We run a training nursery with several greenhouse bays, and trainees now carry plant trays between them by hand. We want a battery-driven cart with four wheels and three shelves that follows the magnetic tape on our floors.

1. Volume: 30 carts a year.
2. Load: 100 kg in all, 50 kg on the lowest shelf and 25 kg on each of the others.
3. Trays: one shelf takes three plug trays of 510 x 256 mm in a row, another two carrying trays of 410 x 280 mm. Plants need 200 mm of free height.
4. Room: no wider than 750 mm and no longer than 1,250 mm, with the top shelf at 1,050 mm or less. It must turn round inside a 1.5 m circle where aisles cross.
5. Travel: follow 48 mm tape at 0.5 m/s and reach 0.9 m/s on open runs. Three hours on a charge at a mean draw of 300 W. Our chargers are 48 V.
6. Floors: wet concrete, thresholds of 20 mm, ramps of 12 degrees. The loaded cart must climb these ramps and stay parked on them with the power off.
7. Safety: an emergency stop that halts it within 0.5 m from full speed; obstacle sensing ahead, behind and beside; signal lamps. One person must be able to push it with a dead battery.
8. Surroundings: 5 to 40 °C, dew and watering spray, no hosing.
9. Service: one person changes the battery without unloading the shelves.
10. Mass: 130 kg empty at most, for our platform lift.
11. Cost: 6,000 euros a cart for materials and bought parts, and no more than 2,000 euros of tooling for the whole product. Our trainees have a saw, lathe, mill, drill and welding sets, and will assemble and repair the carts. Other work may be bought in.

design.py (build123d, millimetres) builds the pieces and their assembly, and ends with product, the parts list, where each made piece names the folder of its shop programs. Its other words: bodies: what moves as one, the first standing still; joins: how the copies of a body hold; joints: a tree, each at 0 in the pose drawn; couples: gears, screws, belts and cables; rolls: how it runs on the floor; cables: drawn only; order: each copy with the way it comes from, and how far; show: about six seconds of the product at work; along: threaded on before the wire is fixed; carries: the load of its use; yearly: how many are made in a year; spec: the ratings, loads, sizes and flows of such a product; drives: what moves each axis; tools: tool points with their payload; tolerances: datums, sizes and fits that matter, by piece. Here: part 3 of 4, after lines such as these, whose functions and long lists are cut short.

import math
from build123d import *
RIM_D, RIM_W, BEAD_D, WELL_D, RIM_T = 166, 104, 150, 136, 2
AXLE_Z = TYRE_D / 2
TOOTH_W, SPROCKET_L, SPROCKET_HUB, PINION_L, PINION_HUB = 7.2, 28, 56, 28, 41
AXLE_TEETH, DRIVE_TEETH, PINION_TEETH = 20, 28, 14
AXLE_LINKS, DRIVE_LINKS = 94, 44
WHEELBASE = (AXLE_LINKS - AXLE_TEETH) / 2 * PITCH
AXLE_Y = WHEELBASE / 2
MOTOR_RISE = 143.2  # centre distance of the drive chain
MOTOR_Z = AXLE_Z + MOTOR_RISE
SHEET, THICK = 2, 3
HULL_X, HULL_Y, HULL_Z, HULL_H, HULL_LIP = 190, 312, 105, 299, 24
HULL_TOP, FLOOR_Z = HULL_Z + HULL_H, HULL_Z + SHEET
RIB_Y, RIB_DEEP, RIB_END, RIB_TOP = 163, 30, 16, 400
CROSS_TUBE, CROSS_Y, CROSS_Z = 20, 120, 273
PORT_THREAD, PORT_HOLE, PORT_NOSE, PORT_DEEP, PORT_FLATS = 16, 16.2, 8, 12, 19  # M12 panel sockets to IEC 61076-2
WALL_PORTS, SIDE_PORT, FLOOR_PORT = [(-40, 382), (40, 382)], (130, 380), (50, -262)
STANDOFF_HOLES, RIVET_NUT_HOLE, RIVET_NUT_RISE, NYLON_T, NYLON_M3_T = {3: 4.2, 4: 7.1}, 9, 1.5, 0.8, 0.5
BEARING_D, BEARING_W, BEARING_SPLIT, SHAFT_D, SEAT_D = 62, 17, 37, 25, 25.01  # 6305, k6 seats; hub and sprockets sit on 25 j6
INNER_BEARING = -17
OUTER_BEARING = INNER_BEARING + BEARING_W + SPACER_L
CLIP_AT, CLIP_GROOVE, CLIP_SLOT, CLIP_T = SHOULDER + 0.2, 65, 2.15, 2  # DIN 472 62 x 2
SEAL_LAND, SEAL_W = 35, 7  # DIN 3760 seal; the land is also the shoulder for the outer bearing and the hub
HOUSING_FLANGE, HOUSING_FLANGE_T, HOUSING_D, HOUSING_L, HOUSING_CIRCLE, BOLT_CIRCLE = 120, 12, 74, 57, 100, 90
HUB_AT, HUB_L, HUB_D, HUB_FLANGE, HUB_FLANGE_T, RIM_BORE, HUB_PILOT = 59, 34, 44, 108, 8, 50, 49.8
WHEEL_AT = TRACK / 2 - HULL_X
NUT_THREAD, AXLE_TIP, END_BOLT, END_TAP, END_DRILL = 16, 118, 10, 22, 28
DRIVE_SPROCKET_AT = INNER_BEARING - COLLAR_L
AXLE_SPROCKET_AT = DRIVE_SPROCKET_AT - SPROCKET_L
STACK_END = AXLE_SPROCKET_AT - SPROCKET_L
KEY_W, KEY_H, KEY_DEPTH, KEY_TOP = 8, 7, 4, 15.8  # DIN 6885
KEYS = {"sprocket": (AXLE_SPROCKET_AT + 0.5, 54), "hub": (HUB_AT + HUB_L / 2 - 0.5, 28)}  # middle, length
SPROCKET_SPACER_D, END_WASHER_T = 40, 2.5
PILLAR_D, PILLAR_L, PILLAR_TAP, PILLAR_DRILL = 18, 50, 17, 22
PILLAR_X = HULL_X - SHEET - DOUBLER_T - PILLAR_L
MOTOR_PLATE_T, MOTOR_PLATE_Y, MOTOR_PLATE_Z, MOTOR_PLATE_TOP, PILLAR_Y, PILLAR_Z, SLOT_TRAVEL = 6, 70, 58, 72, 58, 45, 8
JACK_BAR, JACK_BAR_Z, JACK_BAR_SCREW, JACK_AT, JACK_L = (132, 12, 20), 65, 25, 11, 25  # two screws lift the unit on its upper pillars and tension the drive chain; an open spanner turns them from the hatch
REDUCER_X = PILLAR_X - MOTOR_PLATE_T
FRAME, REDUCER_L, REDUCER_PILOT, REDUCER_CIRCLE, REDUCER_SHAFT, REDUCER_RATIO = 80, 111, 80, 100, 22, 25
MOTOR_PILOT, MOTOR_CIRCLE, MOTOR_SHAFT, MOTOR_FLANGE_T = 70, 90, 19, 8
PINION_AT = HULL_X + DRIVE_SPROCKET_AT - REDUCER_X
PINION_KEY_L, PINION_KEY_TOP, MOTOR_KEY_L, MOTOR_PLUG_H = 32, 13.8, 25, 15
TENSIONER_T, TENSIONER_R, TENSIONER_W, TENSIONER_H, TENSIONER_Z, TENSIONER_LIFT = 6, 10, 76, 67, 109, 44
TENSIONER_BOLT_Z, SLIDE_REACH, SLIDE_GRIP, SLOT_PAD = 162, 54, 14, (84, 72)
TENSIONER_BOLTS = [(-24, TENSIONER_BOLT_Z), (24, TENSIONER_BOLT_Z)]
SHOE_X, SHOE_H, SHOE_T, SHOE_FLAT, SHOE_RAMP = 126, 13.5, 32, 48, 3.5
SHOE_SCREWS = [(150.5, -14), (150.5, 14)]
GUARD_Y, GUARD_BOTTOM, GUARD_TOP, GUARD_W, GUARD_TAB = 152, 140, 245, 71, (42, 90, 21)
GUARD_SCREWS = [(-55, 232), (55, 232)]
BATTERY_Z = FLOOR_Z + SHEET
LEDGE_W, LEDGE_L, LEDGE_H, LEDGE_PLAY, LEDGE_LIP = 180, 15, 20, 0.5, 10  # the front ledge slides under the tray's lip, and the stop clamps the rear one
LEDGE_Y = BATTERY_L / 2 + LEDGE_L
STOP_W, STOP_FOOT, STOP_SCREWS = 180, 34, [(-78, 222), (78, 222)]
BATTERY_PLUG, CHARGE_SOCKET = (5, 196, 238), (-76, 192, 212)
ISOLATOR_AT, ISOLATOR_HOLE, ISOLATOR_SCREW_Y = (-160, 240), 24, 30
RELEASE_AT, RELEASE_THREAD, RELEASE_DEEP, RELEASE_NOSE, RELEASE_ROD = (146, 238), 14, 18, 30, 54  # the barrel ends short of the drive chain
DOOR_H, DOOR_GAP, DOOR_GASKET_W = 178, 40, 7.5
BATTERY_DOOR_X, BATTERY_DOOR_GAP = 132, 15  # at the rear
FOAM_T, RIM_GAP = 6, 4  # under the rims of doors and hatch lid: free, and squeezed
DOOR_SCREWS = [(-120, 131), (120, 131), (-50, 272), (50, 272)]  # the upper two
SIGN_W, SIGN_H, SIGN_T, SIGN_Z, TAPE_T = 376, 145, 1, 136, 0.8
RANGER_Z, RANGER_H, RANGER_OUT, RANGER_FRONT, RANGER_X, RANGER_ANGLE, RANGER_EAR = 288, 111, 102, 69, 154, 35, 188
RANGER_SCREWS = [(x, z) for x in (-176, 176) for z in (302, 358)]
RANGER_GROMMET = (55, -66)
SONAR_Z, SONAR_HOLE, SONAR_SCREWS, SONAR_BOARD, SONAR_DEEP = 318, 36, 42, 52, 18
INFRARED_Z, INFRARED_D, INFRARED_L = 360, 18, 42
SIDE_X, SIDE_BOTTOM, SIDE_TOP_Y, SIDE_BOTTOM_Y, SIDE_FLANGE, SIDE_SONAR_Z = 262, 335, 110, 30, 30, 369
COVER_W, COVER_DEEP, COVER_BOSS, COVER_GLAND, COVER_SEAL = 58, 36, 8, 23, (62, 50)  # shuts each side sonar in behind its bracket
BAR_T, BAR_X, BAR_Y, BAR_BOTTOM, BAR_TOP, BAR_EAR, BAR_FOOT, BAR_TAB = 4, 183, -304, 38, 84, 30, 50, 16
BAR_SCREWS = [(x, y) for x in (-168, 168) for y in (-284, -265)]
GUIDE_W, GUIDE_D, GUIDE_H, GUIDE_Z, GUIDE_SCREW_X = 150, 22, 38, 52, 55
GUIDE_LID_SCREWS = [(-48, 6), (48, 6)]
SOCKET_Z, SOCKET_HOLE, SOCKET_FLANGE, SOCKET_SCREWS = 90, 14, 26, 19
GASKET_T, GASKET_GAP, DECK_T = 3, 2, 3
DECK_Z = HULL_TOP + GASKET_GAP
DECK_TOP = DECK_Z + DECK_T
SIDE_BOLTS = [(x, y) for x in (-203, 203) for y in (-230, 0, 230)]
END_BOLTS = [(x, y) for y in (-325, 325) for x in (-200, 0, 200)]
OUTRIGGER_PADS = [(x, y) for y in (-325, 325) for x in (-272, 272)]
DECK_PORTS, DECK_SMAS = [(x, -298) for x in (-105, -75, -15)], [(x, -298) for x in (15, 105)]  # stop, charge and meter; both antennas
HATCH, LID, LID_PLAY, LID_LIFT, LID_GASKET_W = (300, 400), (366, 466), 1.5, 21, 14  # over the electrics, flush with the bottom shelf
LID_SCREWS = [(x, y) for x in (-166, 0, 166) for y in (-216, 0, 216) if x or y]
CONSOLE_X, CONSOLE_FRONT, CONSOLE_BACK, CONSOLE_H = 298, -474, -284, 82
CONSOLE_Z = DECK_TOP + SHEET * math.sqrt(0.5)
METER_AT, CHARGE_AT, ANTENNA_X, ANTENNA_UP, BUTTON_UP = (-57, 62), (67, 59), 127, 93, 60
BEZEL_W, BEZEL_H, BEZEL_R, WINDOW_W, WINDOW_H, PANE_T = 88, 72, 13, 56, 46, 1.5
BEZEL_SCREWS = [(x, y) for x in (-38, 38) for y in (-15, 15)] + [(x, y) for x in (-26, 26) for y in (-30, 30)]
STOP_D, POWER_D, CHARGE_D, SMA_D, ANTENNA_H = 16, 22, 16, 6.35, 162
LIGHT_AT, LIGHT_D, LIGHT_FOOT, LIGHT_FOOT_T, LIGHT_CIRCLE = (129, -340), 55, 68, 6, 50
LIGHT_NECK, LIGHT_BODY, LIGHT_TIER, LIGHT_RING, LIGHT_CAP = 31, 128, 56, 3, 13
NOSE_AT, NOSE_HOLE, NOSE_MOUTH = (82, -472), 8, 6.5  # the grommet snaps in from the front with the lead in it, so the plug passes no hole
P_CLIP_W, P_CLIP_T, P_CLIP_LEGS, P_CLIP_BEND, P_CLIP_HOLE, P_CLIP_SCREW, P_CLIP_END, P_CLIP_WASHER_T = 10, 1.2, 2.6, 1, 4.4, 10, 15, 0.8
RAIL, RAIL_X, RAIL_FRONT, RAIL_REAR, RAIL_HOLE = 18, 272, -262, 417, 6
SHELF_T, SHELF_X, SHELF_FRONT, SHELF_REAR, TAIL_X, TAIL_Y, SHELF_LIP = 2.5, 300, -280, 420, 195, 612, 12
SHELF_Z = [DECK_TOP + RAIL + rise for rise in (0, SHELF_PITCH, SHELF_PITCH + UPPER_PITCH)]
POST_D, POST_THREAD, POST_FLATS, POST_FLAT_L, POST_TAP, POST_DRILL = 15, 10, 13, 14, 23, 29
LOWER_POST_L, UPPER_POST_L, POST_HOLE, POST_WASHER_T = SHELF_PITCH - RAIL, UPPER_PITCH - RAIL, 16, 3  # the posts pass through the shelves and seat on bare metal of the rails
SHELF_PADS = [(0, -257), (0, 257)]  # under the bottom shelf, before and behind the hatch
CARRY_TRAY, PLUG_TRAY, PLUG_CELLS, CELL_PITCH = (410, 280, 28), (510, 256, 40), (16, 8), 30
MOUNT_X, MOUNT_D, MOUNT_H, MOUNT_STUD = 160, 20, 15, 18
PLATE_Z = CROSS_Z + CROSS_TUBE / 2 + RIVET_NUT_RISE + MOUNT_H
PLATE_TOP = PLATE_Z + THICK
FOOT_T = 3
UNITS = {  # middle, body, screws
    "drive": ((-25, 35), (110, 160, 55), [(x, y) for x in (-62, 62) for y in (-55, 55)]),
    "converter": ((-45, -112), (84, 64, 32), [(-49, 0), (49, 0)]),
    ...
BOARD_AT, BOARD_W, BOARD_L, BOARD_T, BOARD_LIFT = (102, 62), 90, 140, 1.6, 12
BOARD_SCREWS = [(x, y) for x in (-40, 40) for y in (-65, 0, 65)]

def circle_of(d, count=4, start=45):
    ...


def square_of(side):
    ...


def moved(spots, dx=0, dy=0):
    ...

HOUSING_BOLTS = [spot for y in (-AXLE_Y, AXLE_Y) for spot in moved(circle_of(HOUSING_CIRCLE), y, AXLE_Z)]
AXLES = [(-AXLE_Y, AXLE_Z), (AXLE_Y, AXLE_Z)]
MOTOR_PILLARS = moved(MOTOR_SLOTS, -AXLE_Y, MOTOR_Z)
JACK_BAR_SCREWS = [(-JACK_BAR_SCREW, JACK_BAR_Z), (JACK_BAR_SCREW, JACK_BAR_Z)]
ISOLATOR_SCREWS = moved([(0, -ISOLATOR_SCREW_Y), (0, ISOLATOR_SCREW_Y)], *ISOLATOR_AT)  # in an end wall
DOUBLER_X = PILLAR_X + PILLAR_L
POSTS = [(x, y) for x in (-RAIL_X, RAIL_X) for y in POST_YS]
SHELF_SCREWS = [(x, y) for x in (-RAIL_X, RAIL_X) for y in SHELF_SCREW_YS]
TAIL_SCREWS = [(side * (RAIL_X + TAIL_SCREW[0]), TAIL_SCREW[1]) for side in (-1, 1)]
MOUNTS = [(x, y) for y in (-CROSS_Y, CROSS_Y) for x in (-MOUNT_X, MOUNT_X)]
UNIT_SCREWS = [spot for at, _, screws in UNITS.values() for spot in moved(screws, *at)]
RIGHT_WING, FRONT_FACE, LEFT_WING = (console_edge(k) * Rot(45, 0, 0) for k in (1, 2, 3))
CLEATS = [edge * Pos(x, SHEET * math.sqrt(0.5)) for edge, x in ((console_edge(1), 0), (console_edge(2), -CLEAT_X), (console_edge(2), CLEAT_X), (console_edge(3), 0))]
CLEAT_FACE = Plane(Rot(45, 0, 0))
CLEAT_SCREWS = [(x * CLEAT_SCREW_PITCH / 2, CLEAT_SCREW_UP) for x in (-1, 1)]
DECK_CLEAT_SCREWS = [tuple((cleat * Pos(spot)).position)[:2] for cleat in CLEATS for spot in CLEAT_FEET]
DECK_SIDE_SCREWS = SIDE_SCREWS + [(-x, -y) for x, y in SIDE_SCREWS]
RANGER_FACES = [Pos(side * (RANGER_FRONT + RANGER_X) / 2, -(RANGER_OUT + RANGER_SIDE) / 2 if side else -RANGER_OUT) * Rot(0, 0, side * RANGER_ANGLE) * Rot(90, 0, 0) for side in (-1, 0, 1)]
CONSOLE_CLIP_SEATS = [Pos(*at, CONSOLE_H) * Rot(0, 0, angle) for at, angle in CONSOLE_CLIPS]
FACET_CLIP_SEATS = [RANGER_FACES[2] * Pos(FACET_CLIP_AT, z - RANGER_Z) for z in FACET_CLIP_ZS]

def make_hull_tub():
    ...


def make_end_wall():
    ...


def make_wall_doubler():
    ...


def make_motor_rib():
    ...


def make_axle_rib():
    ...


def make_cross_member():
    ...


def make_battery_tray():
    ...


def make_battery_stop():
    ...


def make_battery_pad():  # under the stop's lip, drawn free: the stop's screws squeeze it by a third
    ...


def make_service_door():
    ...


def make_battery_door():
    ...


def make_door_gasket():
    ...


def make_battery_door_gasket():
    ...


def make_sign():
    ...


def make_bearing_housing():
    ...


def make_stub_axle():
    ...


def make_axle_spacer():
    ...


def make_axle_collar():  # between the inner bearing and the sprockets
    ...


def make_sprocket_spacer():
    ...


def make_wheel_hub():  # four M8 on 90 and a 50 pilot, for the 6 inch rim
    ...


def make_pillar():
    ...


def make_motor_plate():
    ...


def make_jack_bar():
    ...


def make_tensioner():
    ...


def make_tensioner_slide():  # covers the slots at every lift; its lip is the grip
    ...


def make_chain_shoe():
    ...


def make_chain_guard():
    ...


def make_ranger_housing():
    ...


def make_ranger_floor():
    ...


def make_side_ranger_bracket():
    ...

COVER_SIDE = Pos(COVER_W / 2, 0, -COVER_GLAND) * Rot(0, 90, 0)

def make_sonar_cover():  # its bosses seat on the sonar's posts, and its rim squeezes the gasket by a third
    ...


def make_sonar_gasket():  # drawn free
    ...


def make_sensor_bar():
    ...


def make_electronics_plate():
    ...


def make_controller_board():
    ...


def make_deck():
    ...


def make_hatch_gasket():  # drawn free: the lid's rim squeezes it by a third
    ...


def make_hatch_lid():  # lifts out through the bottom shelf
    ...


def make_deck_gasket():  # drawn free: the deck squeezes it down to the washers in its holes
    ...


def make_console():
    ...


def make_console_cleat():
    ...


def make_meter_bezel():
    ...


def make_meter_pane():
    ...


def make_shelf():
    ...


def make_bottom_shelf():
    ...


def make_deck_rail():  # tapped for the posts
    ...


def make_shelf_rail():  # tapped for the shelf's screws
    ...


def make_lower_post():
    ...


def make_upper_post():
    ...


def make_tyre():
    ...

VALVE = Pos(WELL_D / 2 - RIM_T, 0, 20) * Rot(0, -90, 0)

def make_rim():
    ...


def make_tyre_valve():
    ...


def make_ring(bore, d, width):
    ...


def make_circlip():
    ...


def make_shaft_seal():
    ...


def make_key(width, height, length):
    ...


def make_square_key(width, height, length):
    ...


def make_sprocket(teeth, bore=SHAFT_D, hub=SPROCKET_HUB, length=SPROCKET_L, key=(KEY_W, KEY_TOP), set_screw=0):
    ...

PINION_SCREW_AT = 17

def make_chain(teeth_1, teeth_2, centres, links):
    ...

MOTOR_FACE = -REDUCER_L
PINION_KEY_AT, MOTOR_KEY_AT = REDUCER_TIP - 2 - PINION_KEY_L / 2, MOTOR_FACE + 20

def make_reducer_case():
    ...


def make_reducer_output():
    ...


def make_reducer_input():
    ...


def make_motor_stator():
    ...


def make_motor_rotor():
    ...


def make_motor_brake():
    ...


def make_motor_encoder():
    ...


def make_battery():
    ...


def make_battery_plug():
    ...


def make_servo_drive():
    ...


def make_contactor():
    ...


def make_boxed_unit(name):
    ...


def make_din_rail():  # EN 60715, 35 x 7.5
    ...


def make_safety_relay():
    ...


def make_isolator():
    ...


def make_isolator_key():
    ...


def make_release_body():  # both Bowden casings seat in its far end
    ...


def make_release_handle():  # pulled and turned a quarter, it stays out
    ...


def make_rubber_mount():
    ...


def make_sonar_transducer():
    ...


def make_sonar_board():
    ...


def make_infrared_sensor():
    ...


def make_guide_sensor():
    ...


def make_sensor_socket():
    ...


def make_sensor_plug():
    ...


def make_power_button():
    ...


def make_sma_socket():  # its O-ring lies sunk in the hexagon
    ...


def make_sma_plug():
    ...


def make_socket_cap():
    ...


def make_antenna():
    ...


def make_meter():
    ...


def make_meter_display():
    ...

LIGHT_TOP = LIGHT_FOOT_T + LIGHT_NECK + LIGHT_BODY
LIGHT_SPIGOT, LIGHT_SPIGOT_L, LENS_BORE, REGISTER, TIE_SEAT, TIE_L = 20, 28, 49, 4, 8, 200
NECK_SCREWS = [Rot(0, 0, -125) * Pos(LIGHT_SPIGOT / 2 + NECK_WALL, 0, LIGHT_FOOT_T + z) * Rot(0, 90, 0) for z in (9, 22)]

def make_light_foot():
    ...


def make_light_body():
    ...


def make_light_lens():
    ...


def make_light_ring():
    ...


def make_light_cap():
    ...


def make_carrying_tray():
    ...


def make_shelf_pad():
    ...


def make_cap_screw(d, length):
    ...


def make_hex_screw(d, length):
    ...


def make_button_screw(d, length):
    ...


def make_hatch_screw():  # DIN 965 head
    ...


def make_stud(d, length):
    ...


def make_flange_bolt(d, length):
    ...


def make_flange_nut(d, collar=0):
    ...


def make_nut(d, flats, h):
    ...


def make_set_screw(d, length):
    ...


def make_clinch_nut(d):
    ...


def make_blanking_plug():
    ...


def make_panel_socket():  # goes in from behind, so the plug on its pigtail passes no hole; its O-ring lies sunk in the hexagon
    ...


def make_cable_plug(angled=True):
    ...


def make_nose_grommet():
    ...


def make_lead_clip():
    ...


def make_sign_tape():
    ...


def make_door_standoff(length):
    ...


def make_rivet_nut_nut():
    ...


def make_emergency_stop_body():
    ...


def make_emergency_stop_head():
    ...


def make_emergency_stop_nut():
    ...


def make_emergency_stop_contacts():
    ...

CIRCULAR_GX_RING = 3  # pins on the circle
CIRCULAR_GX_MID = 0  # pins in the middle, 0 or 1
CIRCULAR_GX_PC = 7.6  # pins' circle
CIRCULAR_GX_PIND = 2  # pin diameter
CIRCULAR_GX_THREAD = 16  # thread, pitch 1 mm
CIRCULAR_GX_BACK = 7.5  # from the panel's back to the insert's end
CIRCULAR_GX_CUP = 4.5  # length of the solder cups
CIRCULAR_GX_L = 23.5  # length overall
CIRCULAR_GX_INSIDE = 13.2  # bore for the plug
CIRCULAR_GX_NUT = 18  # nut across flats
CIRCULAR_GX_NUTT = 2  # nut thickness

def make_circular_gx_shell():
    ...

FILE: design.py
def make_circular_gx_insert():
    with BuildPart() as insert:
        with Locations((0, 0, -CIRCULAR_GX_BACK)):
            Cylinder(CIRCULAR_GX_INSIDE / 2 - 0.03, CIRCULAR_GX_BACK + 1, align=(Align.CENTER, Align.CENTER, Align.MIN))
        with PolarLocations(CIRCULAR_GX_PC / 2, CIRCULAR_GX_RING, start_angle=90 + 180 / CIRCULAR_GX_RING):
            Cylinder(CIRCULAR_GX_PIND / 2 + 0.03, 3 * CIRCULAR_GX_L, mode=Mode.SUBTRACT)
        if CIRCULAR_GX_MID:
            Cylinder(CIRCULAR_GX_PIND / 2 + 0.03, 3 * CIRCULAR_GX_L, mode=Mode.SUBTRACT)
    return insert.part


def make_circular_gx_pins():
    with BuildPart() as pins:
        with BuildSketch(Plane.XY.offset(-CIRCULAR_GX_BACK - CIRCULAR_GX_CUP)) as ends:
            with PolarLocations(CIRCULAR_GX_PC / 2, CIRCULAR_GX_RING, start_angle=90 + 180 / CIRCULAR_GX_RING):
                Circle(CIRCULAR_GX_PIND / 2)
            if CIRCULAR_GX_MID:
                Circle(CIRCULAR_GX_PIND / 2)
        extrude(amount=CIRCULAR_GX_L - 2)
        chamfer(pins.faces().group_by(Axis.Z)[-1].edges(), 0.2 * CIRCULAR_GX_PIND)
        with BuildSketch(Plane.XY.offset(-CIRCULAR_GX_BACK - CIRCULAR_GX_CUP)):  # hollow ends for the solder
            with PolarLocations(CIRCULAR_GX_PC / 2, CIRCULAR_GX_RING, start_angle=90 + 180 / CIRCULAR_GX_RING):
                Circle(0.32 * CIRCULAR_GX_PIND)
            if CIRCULAR_GX_MID:
                Circle(0.32 * CIRCULAR_GX_PIND)
        extrude(amount=CIRCULAR_GX_CUP - 0.5, mode=Mode.SUBTRACT)
    return pins.part


def make_circular_gx_nut():
    with BuildPart() as nut:
        with BuildSketch(Plane.XY.offset(2)):
            RegularPolygon(CIRCULAR_GX_NUT / 2, 6, major_radius=False)
            Circle(CIRCULAR_GX_THREAD / 2 + 0.04, mode=Mode.SUBTRACT)
        extrude(amount=CIRCULAR_GX_NUTT)
    return nut.part


RUBBER_GROMMET_HOLE = 16  # hole in the panel
RUBBER_GROMMET_T = 2  # panel thickness
RUBBER_GROMMET_BORE = 12  # bore, for the cable
RUBBER_GROMMET_OD = 21  # flange diameter
RUBBER_GROMMET_F = 2  # flange thickness, each side
RUBBER_GROMMET_H = 6  # height over all
RUBBER_GROMMET_SKIN = 0  # skin that closes the bore at the outer face, 0 if open


def make_rubber_grommet_grommet():
    with BuildPart() as grommet:
        with Locations((0, 0, RUBBER_GROMMET_F / 2), (0, 0, -RUBBER_GROMMET_T - RUBBER_GROMMET_F / 2)):
            Cylinder(RUBBER_GROMMET_OD / 2, RUBBER_GROMMET_F)
        fillet(grommet.edges(), 0.4 * RUBBER_GROMMET_F)
        with Locations((0, 0, -RUBBER_GROMMET_T / 2)):
            Cylinder(RUBBER_GROMMET_HOLE / 2, RUBBER_GROMMET_T)  # the groove that the panel sits in
        with Locations((0, 0, RUBBER_GROMMET_F - RUBBER_GROMMET_SKIN)):
            Cylinder(RUBBER_GROMMET_BORE / 2, RUBBER_GROMMET_H - RUBBER_GROMMET_SKIN, align=(Align.CENTER, Align.CENTER, Align.MAX), mode=Mode.SUBTRACT)
        rims = grommet.edges().filter_by(GeomType.CIRCLE).filter_by(lambda e: abs(e.radius - RUBBER_GROMMET_BORE / 2) < 0.01).sort_by(Axis.Z)
        fillet(rims[:1] if RUBBER_GROMMET_SKIN else rims, 0.2 * RUBBER_GROMMET_F)
    return grommet.part


CABLE_GLAND_D = 12  # entry thread, major diameter
CABLE_GLAND_TL = 8  # length of the entry thread, from the hexagon
CABLE_GLAND_RING = 1  # sealing ring under the hexagon, squeezed
CABLE_GLAND_S = 15  # spanner size of body and dome nut
CABLE_GLAND_H = 21  # height above the panel, tightened
CABLE_GLAND_HEX = 5.0  # top of the body's hexagon above the panel
CABLE_GLAND_NECK = 12.4  # neck inside the dome nut
CABLE_GLAND_SEAL = 9.8  # outside of the seal
CABLE_GLAND_CMAX = 7  # thickest cable
CABLE_GLAND_NS = 18  # spanner size of the locknut
CABLE_GLAND_NT = 5  # thickness of the locknut
CABLE_GLAND_PANEL = 2  # panel between sealing ring and locknut, as drawn


def cable_gland_helper(s, z, h):
    with BuildPart() as hexagon:
        with Locations((0, 0, z)):
            Cylinder(0.578 * s, h, align=(Align.CENTER, Align.CENTER, Align.MIN))
        chamfer(hexagon.faces().sort_by(Axis.Z)[-1].edges(), 0.05 * s)
        with BuildSketch(Plane.XY.offset(z)):
            RegularPolygon(s / 2, 6, major_radius=False)
        extrude(amount=h, mode=Mode.INTERSECT)
    return hexagon.part


def make_cable_gland_body():
    r, top, end = CABLE_GLAND_D / 2, 0.66 * CABLE_GLAND_H, CABLE_GLAND_RING - CABLE_GLAND_TL
    with BuildPart() as body:
        add(cable_gland_helper(CABLE_GLAND_S, CABLE_GLAND_RING, CABLE_GLAND_HEX - CABLE_GLAND_RING))
        with BuildSketch(Plane.XZ):  # entry thread below, neck for the dome nut above
            Polygon((0, end), (r - 0.7, end), (r, end + 0.7), (r, CABLE_GLAND_RING + 0.5), (CABLE_GLAND_NECK / 2, CABLE_GLAND_RING + 0.5), (CABLE_GLAND_NECK / 2, top), (0, top), align=None)
        revolve(axis=Axis.Z)
        with BuildSketch(Plane.XZ):  # cable bore, and the pocket of the seal
            Polygon((0, -CABLE_GLAND_TL - 1), (CABLE_GLAND_CMAX / 2 + 0.4, -CABLE_GLAND_TL - 1), (CABLE_GLAND_CMAX / 2 + 0.4, CABLE_GLAND_HEX), (CABLE_GLAND_SEAL / 2, CABLE_GLAND_HEX), (CABLE_GLAND_SEAL / 2, top + 1), (0, top + 1), align=None)
        revolve(axis=Axis.Z, mode=Mode.SUBTRACT)
    return body.part


def make_cable_gland_seal():
    with BuildPart() as seal:
        with BuildSketch(Plane.XZ):
            Polygon((CABLE_GLAND_CMAX / 2, CABLE_GLAND_HEX), (CABLE_GLAND_SEAL / 2 - 0.05, CABLE_GLAND_HEX), (CABLE_GLAND_SEAL / 2 - 0.05, 0.7 * CABLE_GLAND_H), (CABLE_GLAND_CMAX / 2 + 0.6, 0.93 * CABLE_GLAND_H), (CABLE_GLAND_CMAX / 2, 0.93 * CABLE_GLAND_H), align=None)
        revolve(axis=Axis.Z)
        with BuildSketch():  # the sealing ring under the hexagon
            Circle(CABLE_GLAND_S / 2)
            Circle(CABLE_GLAND_D / 2 + 0.1, mode=Mode.SUBTRACT)
        extrude(amount=CABLE_GLAND_RING)
    return seal.part


def make_cable_gland_dome_nut():
    low, mouth = CABLE_GLAND_HEX + 1, CABLE_GLAND_CMAX / 2 + 0.7
    with BuildPart() as nut:
        add(cable_gland_helper(CABLE_GLAND_S, low, 0.64 * CABLE_GLAND_H - low))
        with BuildSketch(Plane.XZ):  # the rounded dome
            with BuildLine():
                Polyline((0, low), (0.48 * CABLE_GLAND_S, low), (0.48 * CABLE_GLAND_S, 0.7 * CABLE_GLAND_H))
                RadiusArc((0.48 * CABLE_GLAND_S, 0.7 * CABLE_GLAND_H), (mouth + 0.5, CABLE_GLAND_H), -0.42 * CABLE_GLAND_S)
                Polyline((mouth + 0.5, CABLE_GLAND_H), (0, CABLE_GLAND_H), (0, low))
            make_face()
        revolve(axis=Axis.Z)
        with BuildSketch(Plane.XZ):  # thread, then the cone that squeezes the seal
            Polygon((0, low - 1), (CABLE_GLAND_NECK / 2 + 0.05, low - 1), (CABLE_GLAND_NECK / 2 + 0.05, 0.67 * CABLE_GLAND_H), (CABLE_GLAND_SEAL / 2, 0.7 * CABLE_GLAND_H + 0.1), (mouth, 0.93 * CABLE_GLAND_H), (mouth, CABLE_GLAND_H + 1), (0, CABLE_GLAND_H + 1), align=None)
        revolve(axis=Axis.Z, mode=Mode.SUBTRACT)
    return nut.part


def make_cable_gland_locknut():
    with BuildPart() as nut:
        add(cable_gland_helper(CABLE_GLAND_NS, CABLE_GLAND_PANEL, CABLE_GLAND_NT), rotation=(180, 0, 0))
        Cylinder(CABLE_GLAND_D / 2 + 0.05, 4 * CABLE_GLAND_H, mode=Mode.SUBTRACT)
    return nut.part


# Where the copies stand

FLIP = Rot(180, 0, 0)
HALVES = [Rot(0, 0, 0), Rot(0, 0, 180)]  # left and right, or front and rear
SIDE = Plane.YZ.location
END = Plane.XZ.location


def level(spots, z, turn=Rot(0, 0, 0)):
    return [Pos(x, y, z) * turn for x, y in spots]


def on(frames, *places):
    return [frame * place for frame in frames for place in places]


def in_wall(spots, x, turn=Rot(0, 0, 0)):
    return on(on(HALVES, SIDE), *level(spots, x, turn))


def in_end(spots, y, turn=Rot(0, 0, 0)):
    return on(on(HALVES, END), *level(spots, y, turn))


def up(z):
    return Pos(0, 0, z)


AXLE_FRAMES = in_wall(AXLES, HULL_X, Rot(0, 0, 90))  # left front, left rear, right rear, right front
DRIVEN, CHAINED = AXLE_FRAMES[0::2], AXLE_FRAMES[1::2]
MOTORS = in_wall([(-AXLE_Y, MOTOR_Z)], REDUCER_X, Rot(0, 0, 90))
WHEELS = on(AXLE_FRAMES, up(WHEEL_AT))
RANGERS = on(HALVES, Pos(0, -HULL_Y, RANGER_Z))
RANGER_PANELS = on(RANGERS, *RANGER_FACES)
SONARS = on(RANGER_PANELS, Pos(0, SONAR_Z - RANGER_Z)) + in_wall([(0, SIDE_SONAR_Z)], SIDE_X)
INFRAREDS = on(RANGER_PANELS, Pos(0, INFRARED_Z - RANGER_Z))
SOCKET = END * Pos(0, SOCKET_Z, -BAR_Y)
REAR_WALL = HALVES[1] * END * up(HULL_Y)
ISOLATOR, RELEASE = REAR_WALL * Pos(*ISOLATOR_AT, -SHEET) * Rot(0, 0, 90), REAR_WALL * Pos(RELEASE_AT)
CONSOLE = up(CONSOLE_Z)

METER, CHARGE = CONSOLE * FRONT_FACE * Pos(METER_AT), CONSOLE * FRONT_FACE * Pos(*CHARGE_AT, -SHEET)
STOP, POWER = (CONSOLE * wing * Pos(0, BUTTON_UP) for wing in (RIGHT_WING, LEFT_WING))
SMAS = [CONSOLE * FRONT_FACE * Pos(x, ANTENNA_UP) for x in (-ANTENNA_X, ANTENNA_X)]
LIGHT = CONSOLE * Pos(*LIGHT_AT, CONSOLE_H)
TIERS = [LIGHT * up(LIGHT_TOP + k * (LIGHT_TIER + LIGHT_RING)) for k in range(4)]
BEHIND = up(-SHEET) * FLIP
SIDE_SONARS, FORWARD = SONARS[6:], Rot(0, 0, -90)
GLANDS = on(SIDE_SONARS, COVER_SIDE)
SIDE_PORTS, GUIDE_PORT = in_wall([SIDE_PORT], HULL_X, Rot(0, 0, 180)), Pos(*FLOOR_PORT, HULL_Z) * Rot(0, 180, 0)
FRONT_PORT, LAMP_PORT, REAR_PORT, SPARE_PORT = in_end(WALL_PORTS, HULL_Y)
HULL_PORTS = [*SIDE_PORTS, GUIDE_PORT, FRONT_PORT, LAMP_PORT, REAR_PORT]
STOP_PORT, CHARGE_PORT, METER_PORT = level(DECK_PORTS, DECK_Z + SHEET, FORWARD)
SMA_PORTS = level(DECK_SMAS, DECK_Z + SHEET, FORWARD)
CLEAT_FRAMES = on([up(DECK_TOP)], *CLEATS)
SHOE_Z, LID_Z, DOOR_FACE, BATTERY_DOOR_FACE = TENSIONER_Z + TENSIONER_T, DECK_Z + LID_LIFT, HULL_Y + DOOR_GAP + SHEET, HULL_Y + BATTERY_DOOR_GAP + SHEET
DOOR_HEADS = in_end(DOOR_SCREWS, DOOR_FACE)[:4] + in_end(DOOR_SCREWS, BATTERY_DOOR_FACE)[4:]
MOTOR_PLATES = in_wall([(-AXLE_Y, MOTOR_Z)], REDUCER_X)
LIGHT_SCREWS = circle_of(LIGHT_CIRCLE, 3, 90)
NOSE = Pos(*NOSE_AT, DECK_TOP)
LEAD_CLIPS, SPARE_CLIP_SEATS = on([CONSOLE], *CONSOLE_CLIP_SEATS) + on(RANGERS[:1], *FACET_CLIP_SEATS), on(RANGERS[1:], *FACET_CLIP_SEATS)
CLIP_WASHERS = on(LEAD_CLIPS, Pos(P_CLIP_SCREW, 0, P_CLIP_LEGS)) + on(SPARE_CLIP_SEATS, Pos(P_CLIP_SCREW, 0))  # in the rear housing the screws only shut the holes
RIB = Plane((HULL_X - SHEET, -THICK / 2, FLOOR_Z), x_dir=(-1, 0, 0), z_dir=(0, 1, 0)).location
KEY_SEAT = Rot(0, 90, 0)
RAILS = [Pos(-RAIL_X, 0, 0) * Rot(0, 180, 0), Pos(RAIL_X, 0, -RAIL)]  # under a shelf
UNIT_AT = {name: Pos(*at, PLATE_TOP) for name, (at, _, _) in UNITS.items()}
BOARD_Z = PLATE_Z + BOARD_LIFT
TREAD_PHASE = (3, 9, 3, 10)

PLACES = {
    "Hull tub": [up(HULL_Z)],
    "End wall": on(HALVES, Pos(0, -HULL_Y, HULL_Z)),
    "Wall doubler": in_wall([(0, AXLE_Z)], DOUBLER_X),
    "Motor rib": on(HALVES, RIB * up(-RIB_Y)),
    "Axle rib": on(HALVES, RIB * up(RIB_Y)),
    "Cross member": level([(0, -CROSS_Y), (0, CROSS_Y)], CROSS_Z),
    "Battery tray": [up(FLOOR_Z)],
    "Hull nut": level(SIDE_BOLTS + END_BOLTS, HULL_TOP - SHEET, FLIP) + level(BAR_SCREWS, FLOOR_Z),
    "Wall nut": in_end(DOOR_SCREWS + RANGER_SCREWS, HULL_Y - SHEET, FLIP),
    "Rivet nut": level(MOUNTS, CROSS_Z + CROSS_TUBE / 2),
    "Gland body": GLANDS,
    "Gland seal": GLANDS,
    "Gland dome nut": GLANDS,
    "Gland locknut": GLANDS,
    "Signal socket": HULL_PORTS + level(DECK_PORTS[:1], DECK_Z + SHEET),
    "Charge socket": level(DECK_PORTS[1:2], DECK_Z + SHEET),
    "Meter socket": level(DECK_PORTS[2:], DECK_Z + SHEET),
    "Panel socket nut": HULL_PORTS + level(DECK_PORTS, DECK_TOP),
    "Angled plug": HULL_PORTS[:3] + [STOP_PORT],
    "Straight plug": HULL_PORTS[3:],
    "Charge plug": [CHARGE_PORT],
    "Meter plug": [METER_PORT],
    "Blanking plug": [SPARE_PORT],
    "Blanking plug nut": [SPARE_PORT * BEHIND],
    "Grommet": on(RANGERS[:1], Pos(*RANGER_GROMMET, SHEET)),
    "Bearing housing": AXLE_FRAMES,
    "Housing nut": in_wall(HOUSING_BOLTS, DOUBLER_X, FLIP),
    "Housing screw": in_wall(HOUSING_BOLTS, HULL_X + HOUSING_FLANGE_T),
    "Bearing outer ring": on(AXLE_FRAMES, up(INNER_BEARING), up(OUTER_BEARING)),
    "Bearing inner ring": on(AXLE_FRAMES, up(INNER_BEARING), up(OUTER_BEARING)),
    "Axle spacer": on(AXLE_FRAMES, up(INNER_BEARING + BEARING_W)),
    "Axle collar": on(AXLE_FRAMES, up(DRIVE_SPROCKET_AT)),
    "Circlip": on(AXLE_FRAMES, up(CLIP_AT)),
    "Shaft seal": on(AXLE_FRAMES, up(HOUSING_L - SEAL_W)),
    "Stub axle": AXLE_FRAMES,
    "Sprocket key": on(AXLE_FRAMES, Pos(SHAFT_D / 2 - KEY_DEPTH, 0, KEYS["sprocket"][0]) * KEY_SEAT),
    "Hub key": on(AXLE_FRAMES, Pos(SHAFT_D / 2 - KEY_DEPTH, 0, KEYS["hub"][0]) * KEY_SEAT),
    "Drive sprocket": on(DRIVEN, up(DRIVE_SPROCKET_AT) * FLIP),
    "Sprocket spacer": on(CHAINED, up(AXLE_SPROCKET_AT)),
    "Axle sprocket": on(AXLE_FRAMES, up(AXLE_SPROCKET_AT) * FLIP),
    "End washer": on(AXLE_FRAMES, up(STACK_END) * FLIP),
    "End bolt, thread lock": on(AXLE_FRAMES, up(STACK_END - END_WASHER_T) * FLIP),
    "Wheel hub": on(AXLE_FRAMES, up(HUB_AT)),
    "Hub lock nut": on(AXLE_FRAMES, up(HUB_AT + HUB_L)),
    "Wheel stud, thread lock": on(WHEELS, *level(circle_of(BOLT_CIRCLE), -RIM_T - HUB_FLANGE_T, FLIP)),
    "Wheel nut": on(WHEELS, *level(circle_of(BOLT_CIRCLE), RIM_T)),
    "Rim": on(WHEELS, Rot(0, 0, 90)),
    "Tyre valve": on(WHEELS, Rot(0, 0, 90) * VALVE),
    "Tyre": [Pos(wheel.position) * SIDE * Rot(0, 0, phase) for wheel, phase in zip(WHEELS, TREAD_PHASE)],
    "Axle chain": in_wall(AXLES[:1], HULL_X + AXLE_SPROCKET_AT - TOOTH_W / 2),
    "Drive chain": on(DRIVEN, up(DRIVE_SPROCKET_AT - TOOTH_W / 2)),
    "Tensioner": in_wall([(0, TENSIONER_Z)], DOUBLER_X, Rot(0, 180, 0)),
    "Tensioner nut": in_wall(TENSIONER_BOLTS, DOUBLER_X - TENSIONER_T, FLIP),
    "Tensioner slide": in_wall([(0, TENSIONER_BOLT_Z)], HULL_X),
    "Tensioner bolt": in_wall(TENSIONER_BOLTS, HULL_X + THICK),
    "Chain shoe": in_wall([(0, SHOE_Z)], SHOE_X),
    "Shoe screw, thread lock": on(HALVES, *level(SHOE_SCREWS, SHOE_Z + SHOE_H)),
    "Chain guard": in_wall([(0, GUARD_BOTTOM)], HULL_X - SHEET - GUARD_W),
    "Guard nut": in_wall(GUARD_SCREWS, HULL_X - 2 * SHEET, FLIP),
    "Guard screw": in_wall(GUARD_SCREWS, HULL_X),
    "Pillar": in_wall(MOTOR_PILLARS, PILLAR_X),
    "Motor plate": MOTOR_PLATES,
    "Jack bar": on(MOTOR_PLATES, Pos(0, JACK_BAR_Z, MOTOR_PLATE_T)),
    "Jack bar screw": on(MOTOR_PLATES, *level(JACK_BAR_SCREWS, 0, FLIP)),
    "Jack screw, thread lock": on(MOTOR_PLATES, *level([(y, PILLAR_Z + PILLAR_D / 2 + JACK_L) for y in (-PILLAR_Y, PILLAR_Y)], MOTOR_PLATE_T + JACK_AT, Rot(-90, 0, 0))),
    "Motor plate bolt": in_wall(MOTOR_PILLARS, REDUCER_X, FLIP),
    "Reducer case": MOTORS,
    "Reducer output": MOTORS,
    "Reducer input": MOTORS,
    "Reducer screw": on(MOTORS, *level(circle_of(REDUCER_CIRCLE), MOTOR_PLATE_T)),
    "Motor stator": MOTORS,
    "Motor rotor": MOTORS,
    "Motor key": on(MOTORS, Pos(MOTOR_SHAFT / 2 - 3.5, 0, MOTOR_KEY_AT) * KEY_SEAT),
    "Motor brake": MOTORS,
    "Motor encoder": MOTORS,
    "Motor screw": on(MOTORS, *level(circle_of(MOTOR_CIRCLE), MOTOR_FACE - MOTOR_FLANGE_T, FLIP)),
    "Pinion": on(MOTORS, up(PINION_AT) * FLIP),
    "Pinion key": on(MOTORS, Pos(REDUCER_SHAFT / 2 - 3.5, 0, PINION_KEY_AT) * KEY_SEAT),
    "Pinion set screw": on(MOTORS, Pos(REDUCER_SHAFT / 2 + 2.5 + 8, 0, PINION_AT - PINION_SCREW_AT) * KEY_SEAT),
    "Battery": [up(BATTERY_Z)],
    "Battery plug": [Pos(BATTERY_PLUG)],
    "Battery pad": [Pos(0, LEDGE_Y - SHEET - LEDGE_LIP / 2, BATTERY_Z + LEDGE_H + RIM_GAP) * FLIP],
    "Battery stop": [Pos(0, LEDGE_Y, BATTERY_Z)],
    "Battery stop nut": level(STOP_SCREWS, HULL_Z, FLIP),
    "Battery stop screw": level(STOP_SCREWS, BATTERY_Z + SHEET),
    "Isolator": [ISOLATOR],
    "Isolator key": [ISOLATOR],
    "Isolator screw": on([REAR_WALL], *level(ISOLATOR_SCREWS, 0)),
    "Brake release body": [RELEASE],
    "Brake release nut": [RELEASE],
    "Brake release handle": [RELEASE * up(RELEASE_ROD - 12)],
    "Rubber mount": level(MOUNTS, PLATE_Z - MOUNT_H),
    "Mount screw": level(MOUNTS, PLATE_TOP),
    "Electronics plate": [up(PLATE_Z)],
    "Plate nut": level(UNIT_SCREWS, PLATE_Z, FLIP),
    "Unit screw": level(UNIT_SCREWS[:-2], PLATE_TOP + FOOT_T) + level(UNIT_SCREWS[-2:], PLATE_TOP + 1),
    "Servo drive": [UNIT_AT["drive"]],
    "Converter": [UNIT_AT["converter"]],
    "Contactor": [UNIT_AT["contactor"]],
    "Main fuse": [UNIT_AT["fuse"]],
    "Shunt": [UNIT_AT["shunt"]],
    "Radio": [UNIT_AT["radio"]],
    "DIN rail": [UNIT_AT["rail"]],
    "Safety relay": [UNIT_AT["rail"]],
    "Board standoff": level(moved(BOARD_SCREWS, *BOARD_AT), PLATE_Z),
    "Controller board": level([BOARD_AT], BOARD_Z),
    "Board screw": level(moved(BOARD_SCREWS, *BOARD_AT), BOARD_Z + BOARD_T),
    "Door standoff": in_end(DOOR_SCREWS, HULL_Y)[:4],
    "Door gasket": in_end([(0, HULL_Z)], HULL_Y)[:1],
    "Service door": in_end([(0, HULL_Z + DOOR_H / 2)], DOOR_FACE, Rot(0, 180, 0))[:1],
    "Battery door standoff": in_end(DOOR_SCREWS, HULL_Y)[4:],
    "Battery door gasket": in_end([(0, HULL_Z)], HULL_Y)[1:],
    "Battery door": in_end([(0, HULL_Z + DOOR_H / 2)], BATTERY_DOOR_FACE, Rot(0, 180, 0))[1:],
    "Door washer": DOOR_HEADS,
    "Door screw": on(DOOR_HEADS, up(NYLON_T)),
    "Sign tape": in_end([(0, SIGN_Z + 20), (0, SIGN_Z + SIGN_H - 30)], DOOR_FACE)[:2],
    "Sign": in_end([(0, SIGN_Z)], DOOR_FACE + TAPE_T)[:1],
    "Ranger housing": RANGERS,
    "Ranger floor": RANGERS,
    "Ranger housing screw": in_end(RANGER_SCREWS, HULL_Y + SHEET),
    "Side ranger bracket": in_wall([(0, SIDE_BOTTOM)], SIDE_X, Rot(0, 180, 0)),
    "Bracket nut": level(DECK_SIDE_SCREWS, DECK_Z - SHEET, FLIP),
    "Bracket screw": level(DECK_SIDE_SCREWS, DECK_TOP),
    "Sonar transducer": SONARS,
    "Sonar board": SONARS,
    "Sonar screw": on(SONARS, *level(square_of(SONAR_SCREWS), 0)),
    "Sonar gasket": on(SIDE_SONARS, BEHIND),
    "Sonar cover": SIDE_SONARS,
    "Sonar cover washer": on(SIDE_SONARS, *level(square_of(SONAR_SCREWS), -COVER_DEEP, FLIP)),
    "Sonar cover screw": on(SIDE_SONARS, *level(square_of(SONAR_SCREWS), -COVER_DEEP - NYLON_M3_T, FLIP)),
    "Infrared sensor": INFRAREDS,
    "Infrared nut": on(INFRAREDS, BEHIND),
    "Sensor bar": [END * Pos(0, BAR_BOTTOM, -BAR_Y) * Rot(0, 180, 0)],
    "Sensor bar screw": level(BAR_SCREWS, HULL_Z - BAR_T, FLIP),
    "Guide sensor": [END * Pos(0, GUIDE_Z, -BAR_Y)],
    "Guide sensor screw": on([END], *level([(-GUIDE_SCREW_X, GUIDE_Z), (GUIDE_SCREW_X, GUIDE_Z)], -BAR_Y - BAR_T, FLIP)),
    "Guide sensor lid screw": level([(x, BAR_Y - out) for x, out in GUIDE_LID_SCREWS], GUIDE_Z + GUIDE_H / 2),
    "Sensor socket": [SOCKET],
    "Sensor plug": [SOCKET],
    "Socket screw": on([SOCKET], *level(square_of(SOCKET_SCREWS), 2)),
    "Socket nut": on([SOCKET], *level(square_of(SOCKET_SCREWS), -BAR_T, FLIP)),
    "Deck gasket": [up(HULL_TOP)],
    "Gasket washer": level(SIDE_BOLTS + END_BOLTS + OUTRIGGER_PADS, HULL_TOP),
    "Deck": [up(DECK_Z)],
    "Deck screw": level(SIDE_BOLTS + END_BOLTS, DECK_TOP),
    "Hatch standoff": level(LID_SCREWS, DECK_Z),
    "Hatch gasket": [up(DECK_TOP)],
    "Hatch lid": [up(LID_Z + SHELF_T) * FLIP],
    "Hatch screw": level(LID_SCREWS, LID_Z + SHELF_T),
    "Console cleat": CLEAT_FRAMES,
    "Cleat screw": level(DECK_CLEAT_SCREWS, DECK_Z, FLIP),
    "Console": [CONSOLE],
    "Console screw": on(on(CLEAT_FRAMES, CLEAT_FACE.location), *level(CLEAT_SCREWS, SHEET)),
    "Meter pane": [METER],
    "Meter bezel": [METER * up(PANE_T)],
    "Meter": [METER],
    "Meter display": [METER],
    "Bezel screw": on([METER], *level(BEZEL_SCREWS, PANE_T + SHEET)),
    "Bezel nut": on([METER], *level(BEZEL_SCREWS[:4], -SHEET - 2, FLIP), *level(BEZEL_SCREWS[4:], -SHEET, FLIP)),
    "Emergency stop body": [STOP],
    "Emergency stop head": [STOP],
    "Emergency stop nut": [STOP],
    "Emergency stop contacts": [STOP],
    "Power button": [POWER],
    "Power button nut": [POWER * BEHIND],
    "Charge port shell": [CHARGE],
    "Charge port insert": [CHARGE],
    "Charge port pins": [CHARGE],
    "Charge port nut": [CHARGE],
    "SMA socket": SMAS + SMA_PORTS,
    "SMA nut": SMAS + level(DECK_SMAS, DECK_TOP),
    "SMA plug": SMA_PORTS,
    "Socket cap": SMAS[:1],
    "Antenna": SMAS[1:],
    "Stack light foot": [LIGHT],
    "Stack light body": [LIGHT],
    "Stack light ring": TIERS[:3],
    "Green lens": [TIERS[0] * up(LIGHT_RING)],
    "Amber lens": [TIERS[1] * up(LIGHT_RING)],
    "Red lens": [TIERS[2] * up(LIGHT_RING)],
    "Stack light cap": TIERS[3:],
    "Stack light tie screw": [TIERS[3] * up(TIE_SEAT)],
    "Stack light neck screw": on([LIGHT], *NECK_SCREWS),
    "Console nut": on([LIGHT], *level(LIGHT_SCREWS, -SHEET, FLIP)),
    "Stack light screw": on([LIGHT], *level(LIGHT_SCREWS, LIGHT_FOOT_T)),
    "Nose grommet": [NOSE],
    "Lead clip": LEAD_CLIPS,
    "Clip nut": on(LEAD_CLIPS + SPARE_CLIP_SEATS, Pos(P_CLIP_SCREW, 0) * BEHIND),
    "Clip washer": CLIP_WASHERS,
    "Clip screw": on(CLIP_WASHERS, up(P_CLIP_WASHER_T)),
    "Deck rail": on(map(up, SHELF_Z[:1]), *RAILS),
    "Shelf rail": on(map(up, SHELF_Z[1:]), *RAILS),
    "Shelf pad": level(SHELF_PADS, DECK_TOP, FLIP),
    "Bottom shelf": [up(SHELF_Z[0])],
    "Shelf": [up(z) for z in SHELF_Z[1:]],
    "Shelf stud": level(SHELF_SCREWS + TAIL_SCREWS, SHELF_Z[0] + SHELF_T, FLIP),
    "Shelf stud nut": level(SHELF_SCREWS, DECK_Z, FLIP) + level(TAIL_SCREWS, DECK_TOP, FLIP),
    "Shelf screw": [screw for z in SHELF_Z[1:] for screw in level(SHELF_SCREWS + TAIL_SCREWS, z + SHELF_T)],
    "Lower post": level(POSTS, SHELF_Z[0]),
    "Upper post": level(POSTS, SHELF_Z[1]),
    "Post washer": level(POSTS, SHELF_Z[2]),
    "Post bolt": level(POSTS, SHELF_Z[2] + POST_WASHER_T),
    "Carrying tray": level([(0, -45), (0, 270)], SHELF_Z[0] + SHELF_T) + level([(-8, -62)], SHELF_Z[2] + SHELF_T),
    "Plug tray": level([(0, -116 + k * (PLUG_TRAY[1] + 6)) for k in range(3)], SHELF_Z[1] + SHELF_T),
}


def copies(piece, shape):
    return [place * shape for place in PLACES[piece]]


if __name__ == "__main__":
    assembly = Compound(children=[
        *copies("Hull tub", make_hull_tub()),  # Hull tub
        *copies("End wall", make_end_wall()),  # End wall
        *copies("Wall doubler", make_wall_doubler()),  # Wall doubler
        *copies("Motor rib", make_motor_rib()),  # Motor rib
        *copies("Axle rib", make_axle_rib()),  # Axle rib
        *copies("Cross member", make_cross_member()),  # Cross member
        *copies("Battery tray", make_battery_tray()),  # Battery tray
        *copies("Hull nut", make_clinch_nut(6)),  # Hull nut
        *copies("Wall nut", make_clinch_nut(4)),  # Wall nut
        *copies("Rivet nut", make_rivet_nut_nut()),  # Rivet nut
        *copies("Gland body", make_cable_gland_body()),  # Gland body
        *copies("Gland seal", make_cable_gland_seal()),  # Gland seal
        *copies("Gland dome nut", make_cable_gland_dome_nut()),  # Gland dome nut
        *copies("Gland locknut", make_cable_gland_locknut()),  # Gland locknut
        *copies("Signal socket", make_panel_socket()),  # Signal socket
        *copies("Charge socket", make_panel_socket()),  # Charge socket
        *copies("Meter socket", make_panel_socket()),  # Meter socket
        *copies("Panel socket nut", make_nut(PORT_THREAD, PORT_FLATS, 3)),  # Panel socket nut
        *copies("Angled plug", make_cable_plug()),  # Angled plug
        *copies("Straight plug", make_cable_plug(angled=False)),  # Straight plug
        *copies("Charge plug", make_cable_plug()),  # Charge plug
        *copies("Meter plug", make_cable_plug()),  # Meter plug
        *copies("Blanking plug", make_blanking_plug()),  # Blanking plug
        *copies("Blanking plug nut", make_nut(PORT_THREAD, 22, 5)),  # Blanking plug nut
        *copies("Grommet", make_rubber_grommet_grommet()),  # Grommet
        *copies("Bearing housing", make_bearing_housing()),  # Bearing housing
        *copies("Housing nut", make_clinch_nut(8)),  # Housing nut
        *copies("Housing screw", make_flange_bolt(8, 25)),  # Housing screw
        *copies("Bearing outer ring", make_ring(BEARING_SPLIT + 0.3, BEARING_D, BEARING_W)),  # Bearing outer ring
        *copies("Bearing inner ring", make_ring(SHAFT_D, BEARING_SPLIT - 0.3, BEARING_W)),  # Bearing inner ring
        *copies("Axle spacer", make_axle_spacer()),  # Axle spacer
        *copies("Axle collar", make_axle_collar()),  # Axle collar
        *copies("Circlip", make_circlip()),  # Circlip
        *copies("Shaft seal", make_shaft_seal()),  # Shaft seal
        *copies("Stub axle", make_stub_axle()),  # Stub axle
        *copies("Sprocket key", make_square_key(KEY_W, KEY_H, KEYS["sprocket"][1])),  # Sprocket key
        *copies("Hub key", make_key(KEY_W, KEY_H, KEYS["hub"][1])),  # Hub key
        *copies("Drive sprocket", make_sprocket(DRIVE_TEETH)),  # Drive sprocket
        *copies("Sprocket spacer", make_sprocket_spacer()),  # Sprocket spacer
        *copies("Axle sprocket", make_sprocket(AXLE_TEETH)),  # Axle sprocket
        *copies("End washer", make_ring(10.5, 40, END_WASHER_T)),  # End washer
        *copies("End bolt, thread lock", make_flange_bolt(END_BOLT, 20)),  # End bolt, thread lock
        *copies("Wheel hub", make_wheel_hub()),  # Wheel hub
        *copies("Hub lock nut", make_flange_nut(NUT_THREAD, 5)),  # Hub lock nut
        *copies("Wheel stud, thread lock", make_cap_screw(8, 25)),  # Wheel stud, thread lock
        *copies("Wheel nut", make_flange_nut(8)),  # Wheel nut
        *copies("Rim", make_rim()),  # Rim
        *copies("Tyre valve", make_tyre_valve()),  # Tyre valve
        *copies("Tyre", make_tyre()),  # Tyre
        *copies("Axle chain", make_chain(AXLE_TEETH, AXLE_TEETH, WHEELBASE, AXLE_LINKS)),  # Axle chain
        *copies("Drive chain", make_chain(DRIVE_TEETH, PINION_TEETH, MOTOR_RISE, DRIVE_LINKS)),  # Drive chain
        *copies("Tensioner", make_tensioner()),  # Tensioner
        *copies("Tensioner nut", make_clinch_nut(8)),  # Tensioner nut
        *copies("Tensioner slide", make_tensioner_slide()),  # Tensioner slide
        *copies("Tensioner bolt", make_flange_bolt(8, 25)),  # Tensioner bolt
        *copies("Chain shoe", make_chain_shoe()),  # Chain shoe
        *copies("Shoe screw, thread lock", make_button_screw(5, 20)),  # Shoe screw, thread lock
        *copies("Chain guard", make_chain_guard()),  # Chain guard
        *copies("Guard nut", make_clinch_nut(5)),  # Guard nut
        *copies("Guard screw", make_button_screw(5, 10)),  # Guard screw
        *copies("Pillar", make_pillar()),  # Pillar
        *copies("Motor plate", make_motor_plate()),  # Motor plate
        *copies("Jack bar", make_jack_bar()),  # Jack bar
        *copies("Jack bar screw", make_cap_screw(5, 20)),  # Jack bar screw
        *copies("Jack screw, thread lock", make_hex_screw(6, JACK_L)),  # Jack screw, thread lock
        *copies("Motor plate bolt", make_flange_bolt(8, 20)),  # Motor plate bolt
        *copies("Reducer case", make_reducer_case()),  # Reducer case
        *copies("Reducer output", make_reducer_output()),  # Reducer output
        *copies("Reducer input", make_reducer_input()),  # Reducer input
        *copies("Reducer screw", make_cap_screw(6, 16)),  # Reducer screw
        *copies("Motor stator", make_motor_stator()),  # Motor stator
        *copies("Motor rotor", make_motor_rotor()),  # Motor rotor
        *copies("Motor key", make_key(6, 6, MOTOR_KEY_L)),  # Motor key
        *copies("Motor brake", make_motor_brake()),  # Motor brake
        *copies("Motor encoder", make_motor_encoder()),  # Motor encoder
        *copies("Motor screw", make_cap_screw(5, 20)),  # Motor screw
        *copies("Pinion", make_sprocket(PINION_TEETH, REDUCER_SHAFT, PINION_HUB, PINION_L, (6, PINION_KEY_TOP), 6)),  # Pinion
        *copies("Pinion key", make_key(6, 6, PINION_KEY_L)),  # Pinion key
        *copies("Pinion set screw", make_set_screw(6, 8)),  # Pinion set screw
        *copies("Battery", make_battery()),  # Battery
        *copies("Battery plug", make_battery_plug()),  # Battery plug
        *copies("Battery pad", make_battery_pad()),  # Battery pad
        *copies("Battery stop", make_battery_stop()),  # Battery stop
        *copies("Battery stop nut", make_clinch_nut(6)),  # Battery stop nut
        *copies("Battery stop screw", make_cap_screw(6, 12)),  # Battery stop screw
        *copies("Isolator", make_isolator()),  # Isolator
        *copies("Isolator key", make_isolator_key()),  # Isolator key
        *copies("Isolator screw", make_button_screw(5, 12)),  # Isolator screw
        *copies("Brake release body", make_release_body()),  # Brake release body
        *copies("Brake release nut", make_nut(RELEASE_THREAD, 19, 4)),  # Brake release nut
        *copies("Brake release handle", make_release_handle()),  # Brake release handle
        *copies("Rubber mount", make_rubber_mount()),  # Rubber mount
        *copies("Mount screw", make_button_screw(6, 10)),  # Mount screw
        *copies("Electronics plate", make_electronics_plate()),  # Electronics plate
        *copies("Plate nut", make_clinch_nut(4)),  # Plate nut
        *copies("Unit screw", make_button_screw(4, 10)),  # Unit screw
        *copies("Servo drive", make_servo_drive()),  # Servo drive
        *copies("Converter", make_boxed_unit("converter")),  # Converter
        *copies("Contactor", make_contactor()),  # Contactor
        *copies("Main fuse", make_boxed_unit("fuse")),  # Main fuse
        *copies("Shunt", make_boxed_unit("shunt")),  # Shunt
        *copies("Radio", make_boxed_unit("radio")),  # Radio
        *copies("DIN rail", make_din_rail()),  # DIN rail
        *copies("Safety relay", make_safety_relay()),  # Safety relay
        *copies("Board standoff", make_ring(3, STANDOFF_HOLES[3], BOARD_LIFT)),  # Board standoff
        *copies("Controller board", make_controller_board()),  # Controller board
        *copies("Board screw", make_button_screw(3, 10)),  # Board screw
        *copies("Door standoff", make_door_standoff(DOOR_GAP)),  # Door standoff
        *copies("Door gasket", make_door_gasket()),  # Door gasket
        *copies("Service door", make_service_door()),  # Service door
        *copies("Battery door standoff", make_door_standoff(BATTERY_DOOR_GAP)),  # Battery door standoff
        *copies("Battery door gasket", make_battery_door_gasket()),  # Battery door gasket
        *copies("Battery door", make_battery_door()),  # Battery door
        *copies("Door washer", make_ring(4.3, 9, NYLON_T)),  # Door washer
        *copies("Door screw", make_button_screw(4, 10)),  # Door screw
        *copies("Sign tape", make_sign_tape()),  # Sign tape
        *copies("Sign", make_sign()),  # Sign
        *copies("Ranger housing", make_ranger_housing()),  # Ranger housing
        *copies("Ranger floor", make_ranger_floor()),  # Ranger floor

        *copies("Ranger housing screw", make_button_screw(4, 10)),  # Ranger housing screw
        *copies("Side ranger bracket", make_side_ranger_bracket()),  # Side ranger bracket
        *copies("Bracket nut", make_clinch_nut(5)),  # Bracket nut
        *copies("Bracket screw", make_button_screw(5, 12)),  # Bracket screw
        *copies("Sonar transducer", make_sonar_transducer()),  # Sonar transducer
        *copies("Sonar board", make_sonar_board()),  # Sonar board
        *copies("Sonar screw", make_button_screw(3, 6)),  # Sonar screw
        *copies("Sonar gasket", make_sonar_gasket()),  # Sonar gasket
        *copies("Sonar cover", make_sonar_cover()),  # Sonar cover
        *copies("Sonar cover washer", make_ring(3.2, 7, NYLON_M3_T)),  # Sonar cover washer
        *copies("Sonar cover screw", make_cap_screw(3, 30)),  # Sonar cover screw
        *copies("Infrared sensor", make_infrared_sensor()),  # Infrared sensor
        *copies("Infrared nut", make_nut(INFRARED_D, 24, 4)),  # Infrared nut
        *copies("Sensor bar", make_sensor_bar()),  # Sensor bar
        *copies("Sensor bar screw", make_button_screw(6, 12)),  # Sensor bar screw
        *copies("Guide sensor", make_guide_sensor()),  # Guide sensor
        *copies("Guide sensor screw", make_button_screw(4, 10)),  # Guide sensor screw
        *copies("Guide sensor lid screw", make_button_screw(3, 6)),  # Guide sensor lid screw
        *copies("Sensor socket", make_sensor_socket()),  # Sensor socket
        *copies("Sensor plug", make_sensor_plug()),  # Sensor plug
        *copies("Socket screw", make_button_screw(3, 10)),  # Socket screw
        *copies("Socket nut", make_nut(3, 5.5, 2.4)),  # Socket nut
        *copies("Deck gasket", make_deck_gasket()),  # Deck gasket
        *copies("Gasket washer", make_ring(6.4, 12, GASKET_GAP)),  # Gasket washer
        *copies("Deck", make_deck()),  # Deck
        *copies("Deck screw", make_button_screw(6, 16)),  # Deck screw
        *copies("Hatch standoff", make_ring(4, STANDOFF_HOLES[4], LID_LIFT)),  # Hatch standoff
        *copies("Hatch gasket", make_hatch_gasket()),  # Hatch gasket
        *copies("Hatch lid", make_hatch_lid()),  # Hatch lid
        *copies("Hatch screw", make_hatch_screw()),  # Hatch screw
        *copies("Console cleat", make_console_cleat()),  # Console cleat
        *copies("Cleat screw", make_button_screw(4, 10)),  # Cleat screw
        *copies("Console", make_console()),  # Console
        *copies("Console screw", make_button_screw(4, 8)),  # Console screw
        *copies("Meter pane", make_meter_pane()),  # Meter pane
        *copies("Meter bezel", make_meter_bezel()),  # Meter bezel
        *copies("Meter", make_meter()),  # Meter
        *copies("Meter display", make_meter_display()),  # Meter display
        *copies("Bezel screw", make_button_screw(3, 10)),  # Bezel screw
        *copies("Bezel nut", make_nut(3, 5.5, 2.4)),  # Bezel nut
        *copies("Emergency stop body", make_emergency_stop_body()),  # Emergency stop body
        *copies("Emergency stop head", make_emergency_stop_head()),  # Emergency stop head
        *copies("Emergency stop nut", make_emergency_stop_nut()),  # Emergency stop nut
        *copies("Emergency stop contacts", make_emergency_stop_contacts()),  # Emergency stop contacts
        *copies("Power button", make_power_button()),  # Power button
        *copies("Power button nut", make_nut(POWER_D, 25, 3)),  # Power button nut
        *copies("Charge port shell", make_circular_gx_shell()),  # Charge port shell
        *copies("Charge port insert", make_circular_gx_insert()),  # Charge port insert
        *copies("Charge port pins", make_circular_gx_pins()),  # Charge port pins
        *copies("Charge port nut", make_circular_gx_nut()),  # Charge port nut
        *copies("SMA socket", make_sma_socket()),  # SMA socket
        *copies("SMA nut", make_nut(SMA_D, 11, 2.5)),  # SMA nut
        *copies("SMA plug", make_sma_plug()),  # SMA plug
        *copies("Socket cap", make_socket_cap()),  # Socket cap
        *copies("Antenna", make_antenna()),  # Antenna
        *copies("Stack light foot", make_light_foot()),  # Stack light foot
        *copies("Stack light body", make_light_body()),  # Stack light body
        *copies("Stack light ring", make_light_ring()),  # Stack light ring
        *copies("Green lens", make_light_lens()),  # Green lens
        *copies("Amber lens", make_light_lens()),  # Amber lens
        *copies("Red lens", make_light_lens()),  # Red lens
        *copies("Stack light cap", make_light_cap()),  # Stack light cap
        *copies("Stack light tie screw", make_cap_screw(4, TIE_L)),  # Stack light tie screw
        *copies("Stack light neck screw", make_button_screw(4, 16)),  # Stack light neck screw
        *copies("Console nut", make_clinch_nut(4)),  # Console nut
        *copies("Stack light screw", make_button_screw(4, 12)),  # Stack light screw
        *copies("Nose grommet", make_nose_grommet()),  # Nose grommet
        *copies("Lead clip", make_lead_clip()),  # Lead clip
        *copies("Clip nut", make_clinch_nut(4)),  # Clip nut
        *copies("Clip washer", make_ring(4.3, 9, P_CLIP_WASHER_T)),  # Clip washer
        *copies("Clip screw", make_button_screw(4, 10)),  # Clip screw
        *copies("Deck rail", make_deck_rail()),  # Deck rail
        *copies("Shelf rail", make_shelf_rail()),  # Shelf rail
        *copies("Shelf pad", make_shelf_pad()),  # Shelf pad
        *copies("Bottom shelf", make_bottom_shelf()),  # Bottom shelf
        *copies("Shelf", make_shelf()),  # Shelf
        *copies("Shelf stud", make_stud(5, 30)),  # Shelf stud
        *copies("Shelf stud nut", make_flange_nut(5)),  # Shelf stud nut
        *copies("Shelf screw", make_cap_screw(5, 12)),  # Shelf screw
        *copies("Lower post", make_lower_post()),  # Lower post
        *copies("Upper post", make_upper_post()),  # Upper post
        *copies("Post washer", make_ring(10.5, POST_D, POST_WASHER_T)),  # Post washer
        *copies("Post bolt", make_flange_bolt(POST_THREAD, 40)),  # Post bolt
        *copies("Carrying tray", make_carrying_tray()),  # Carrying tray
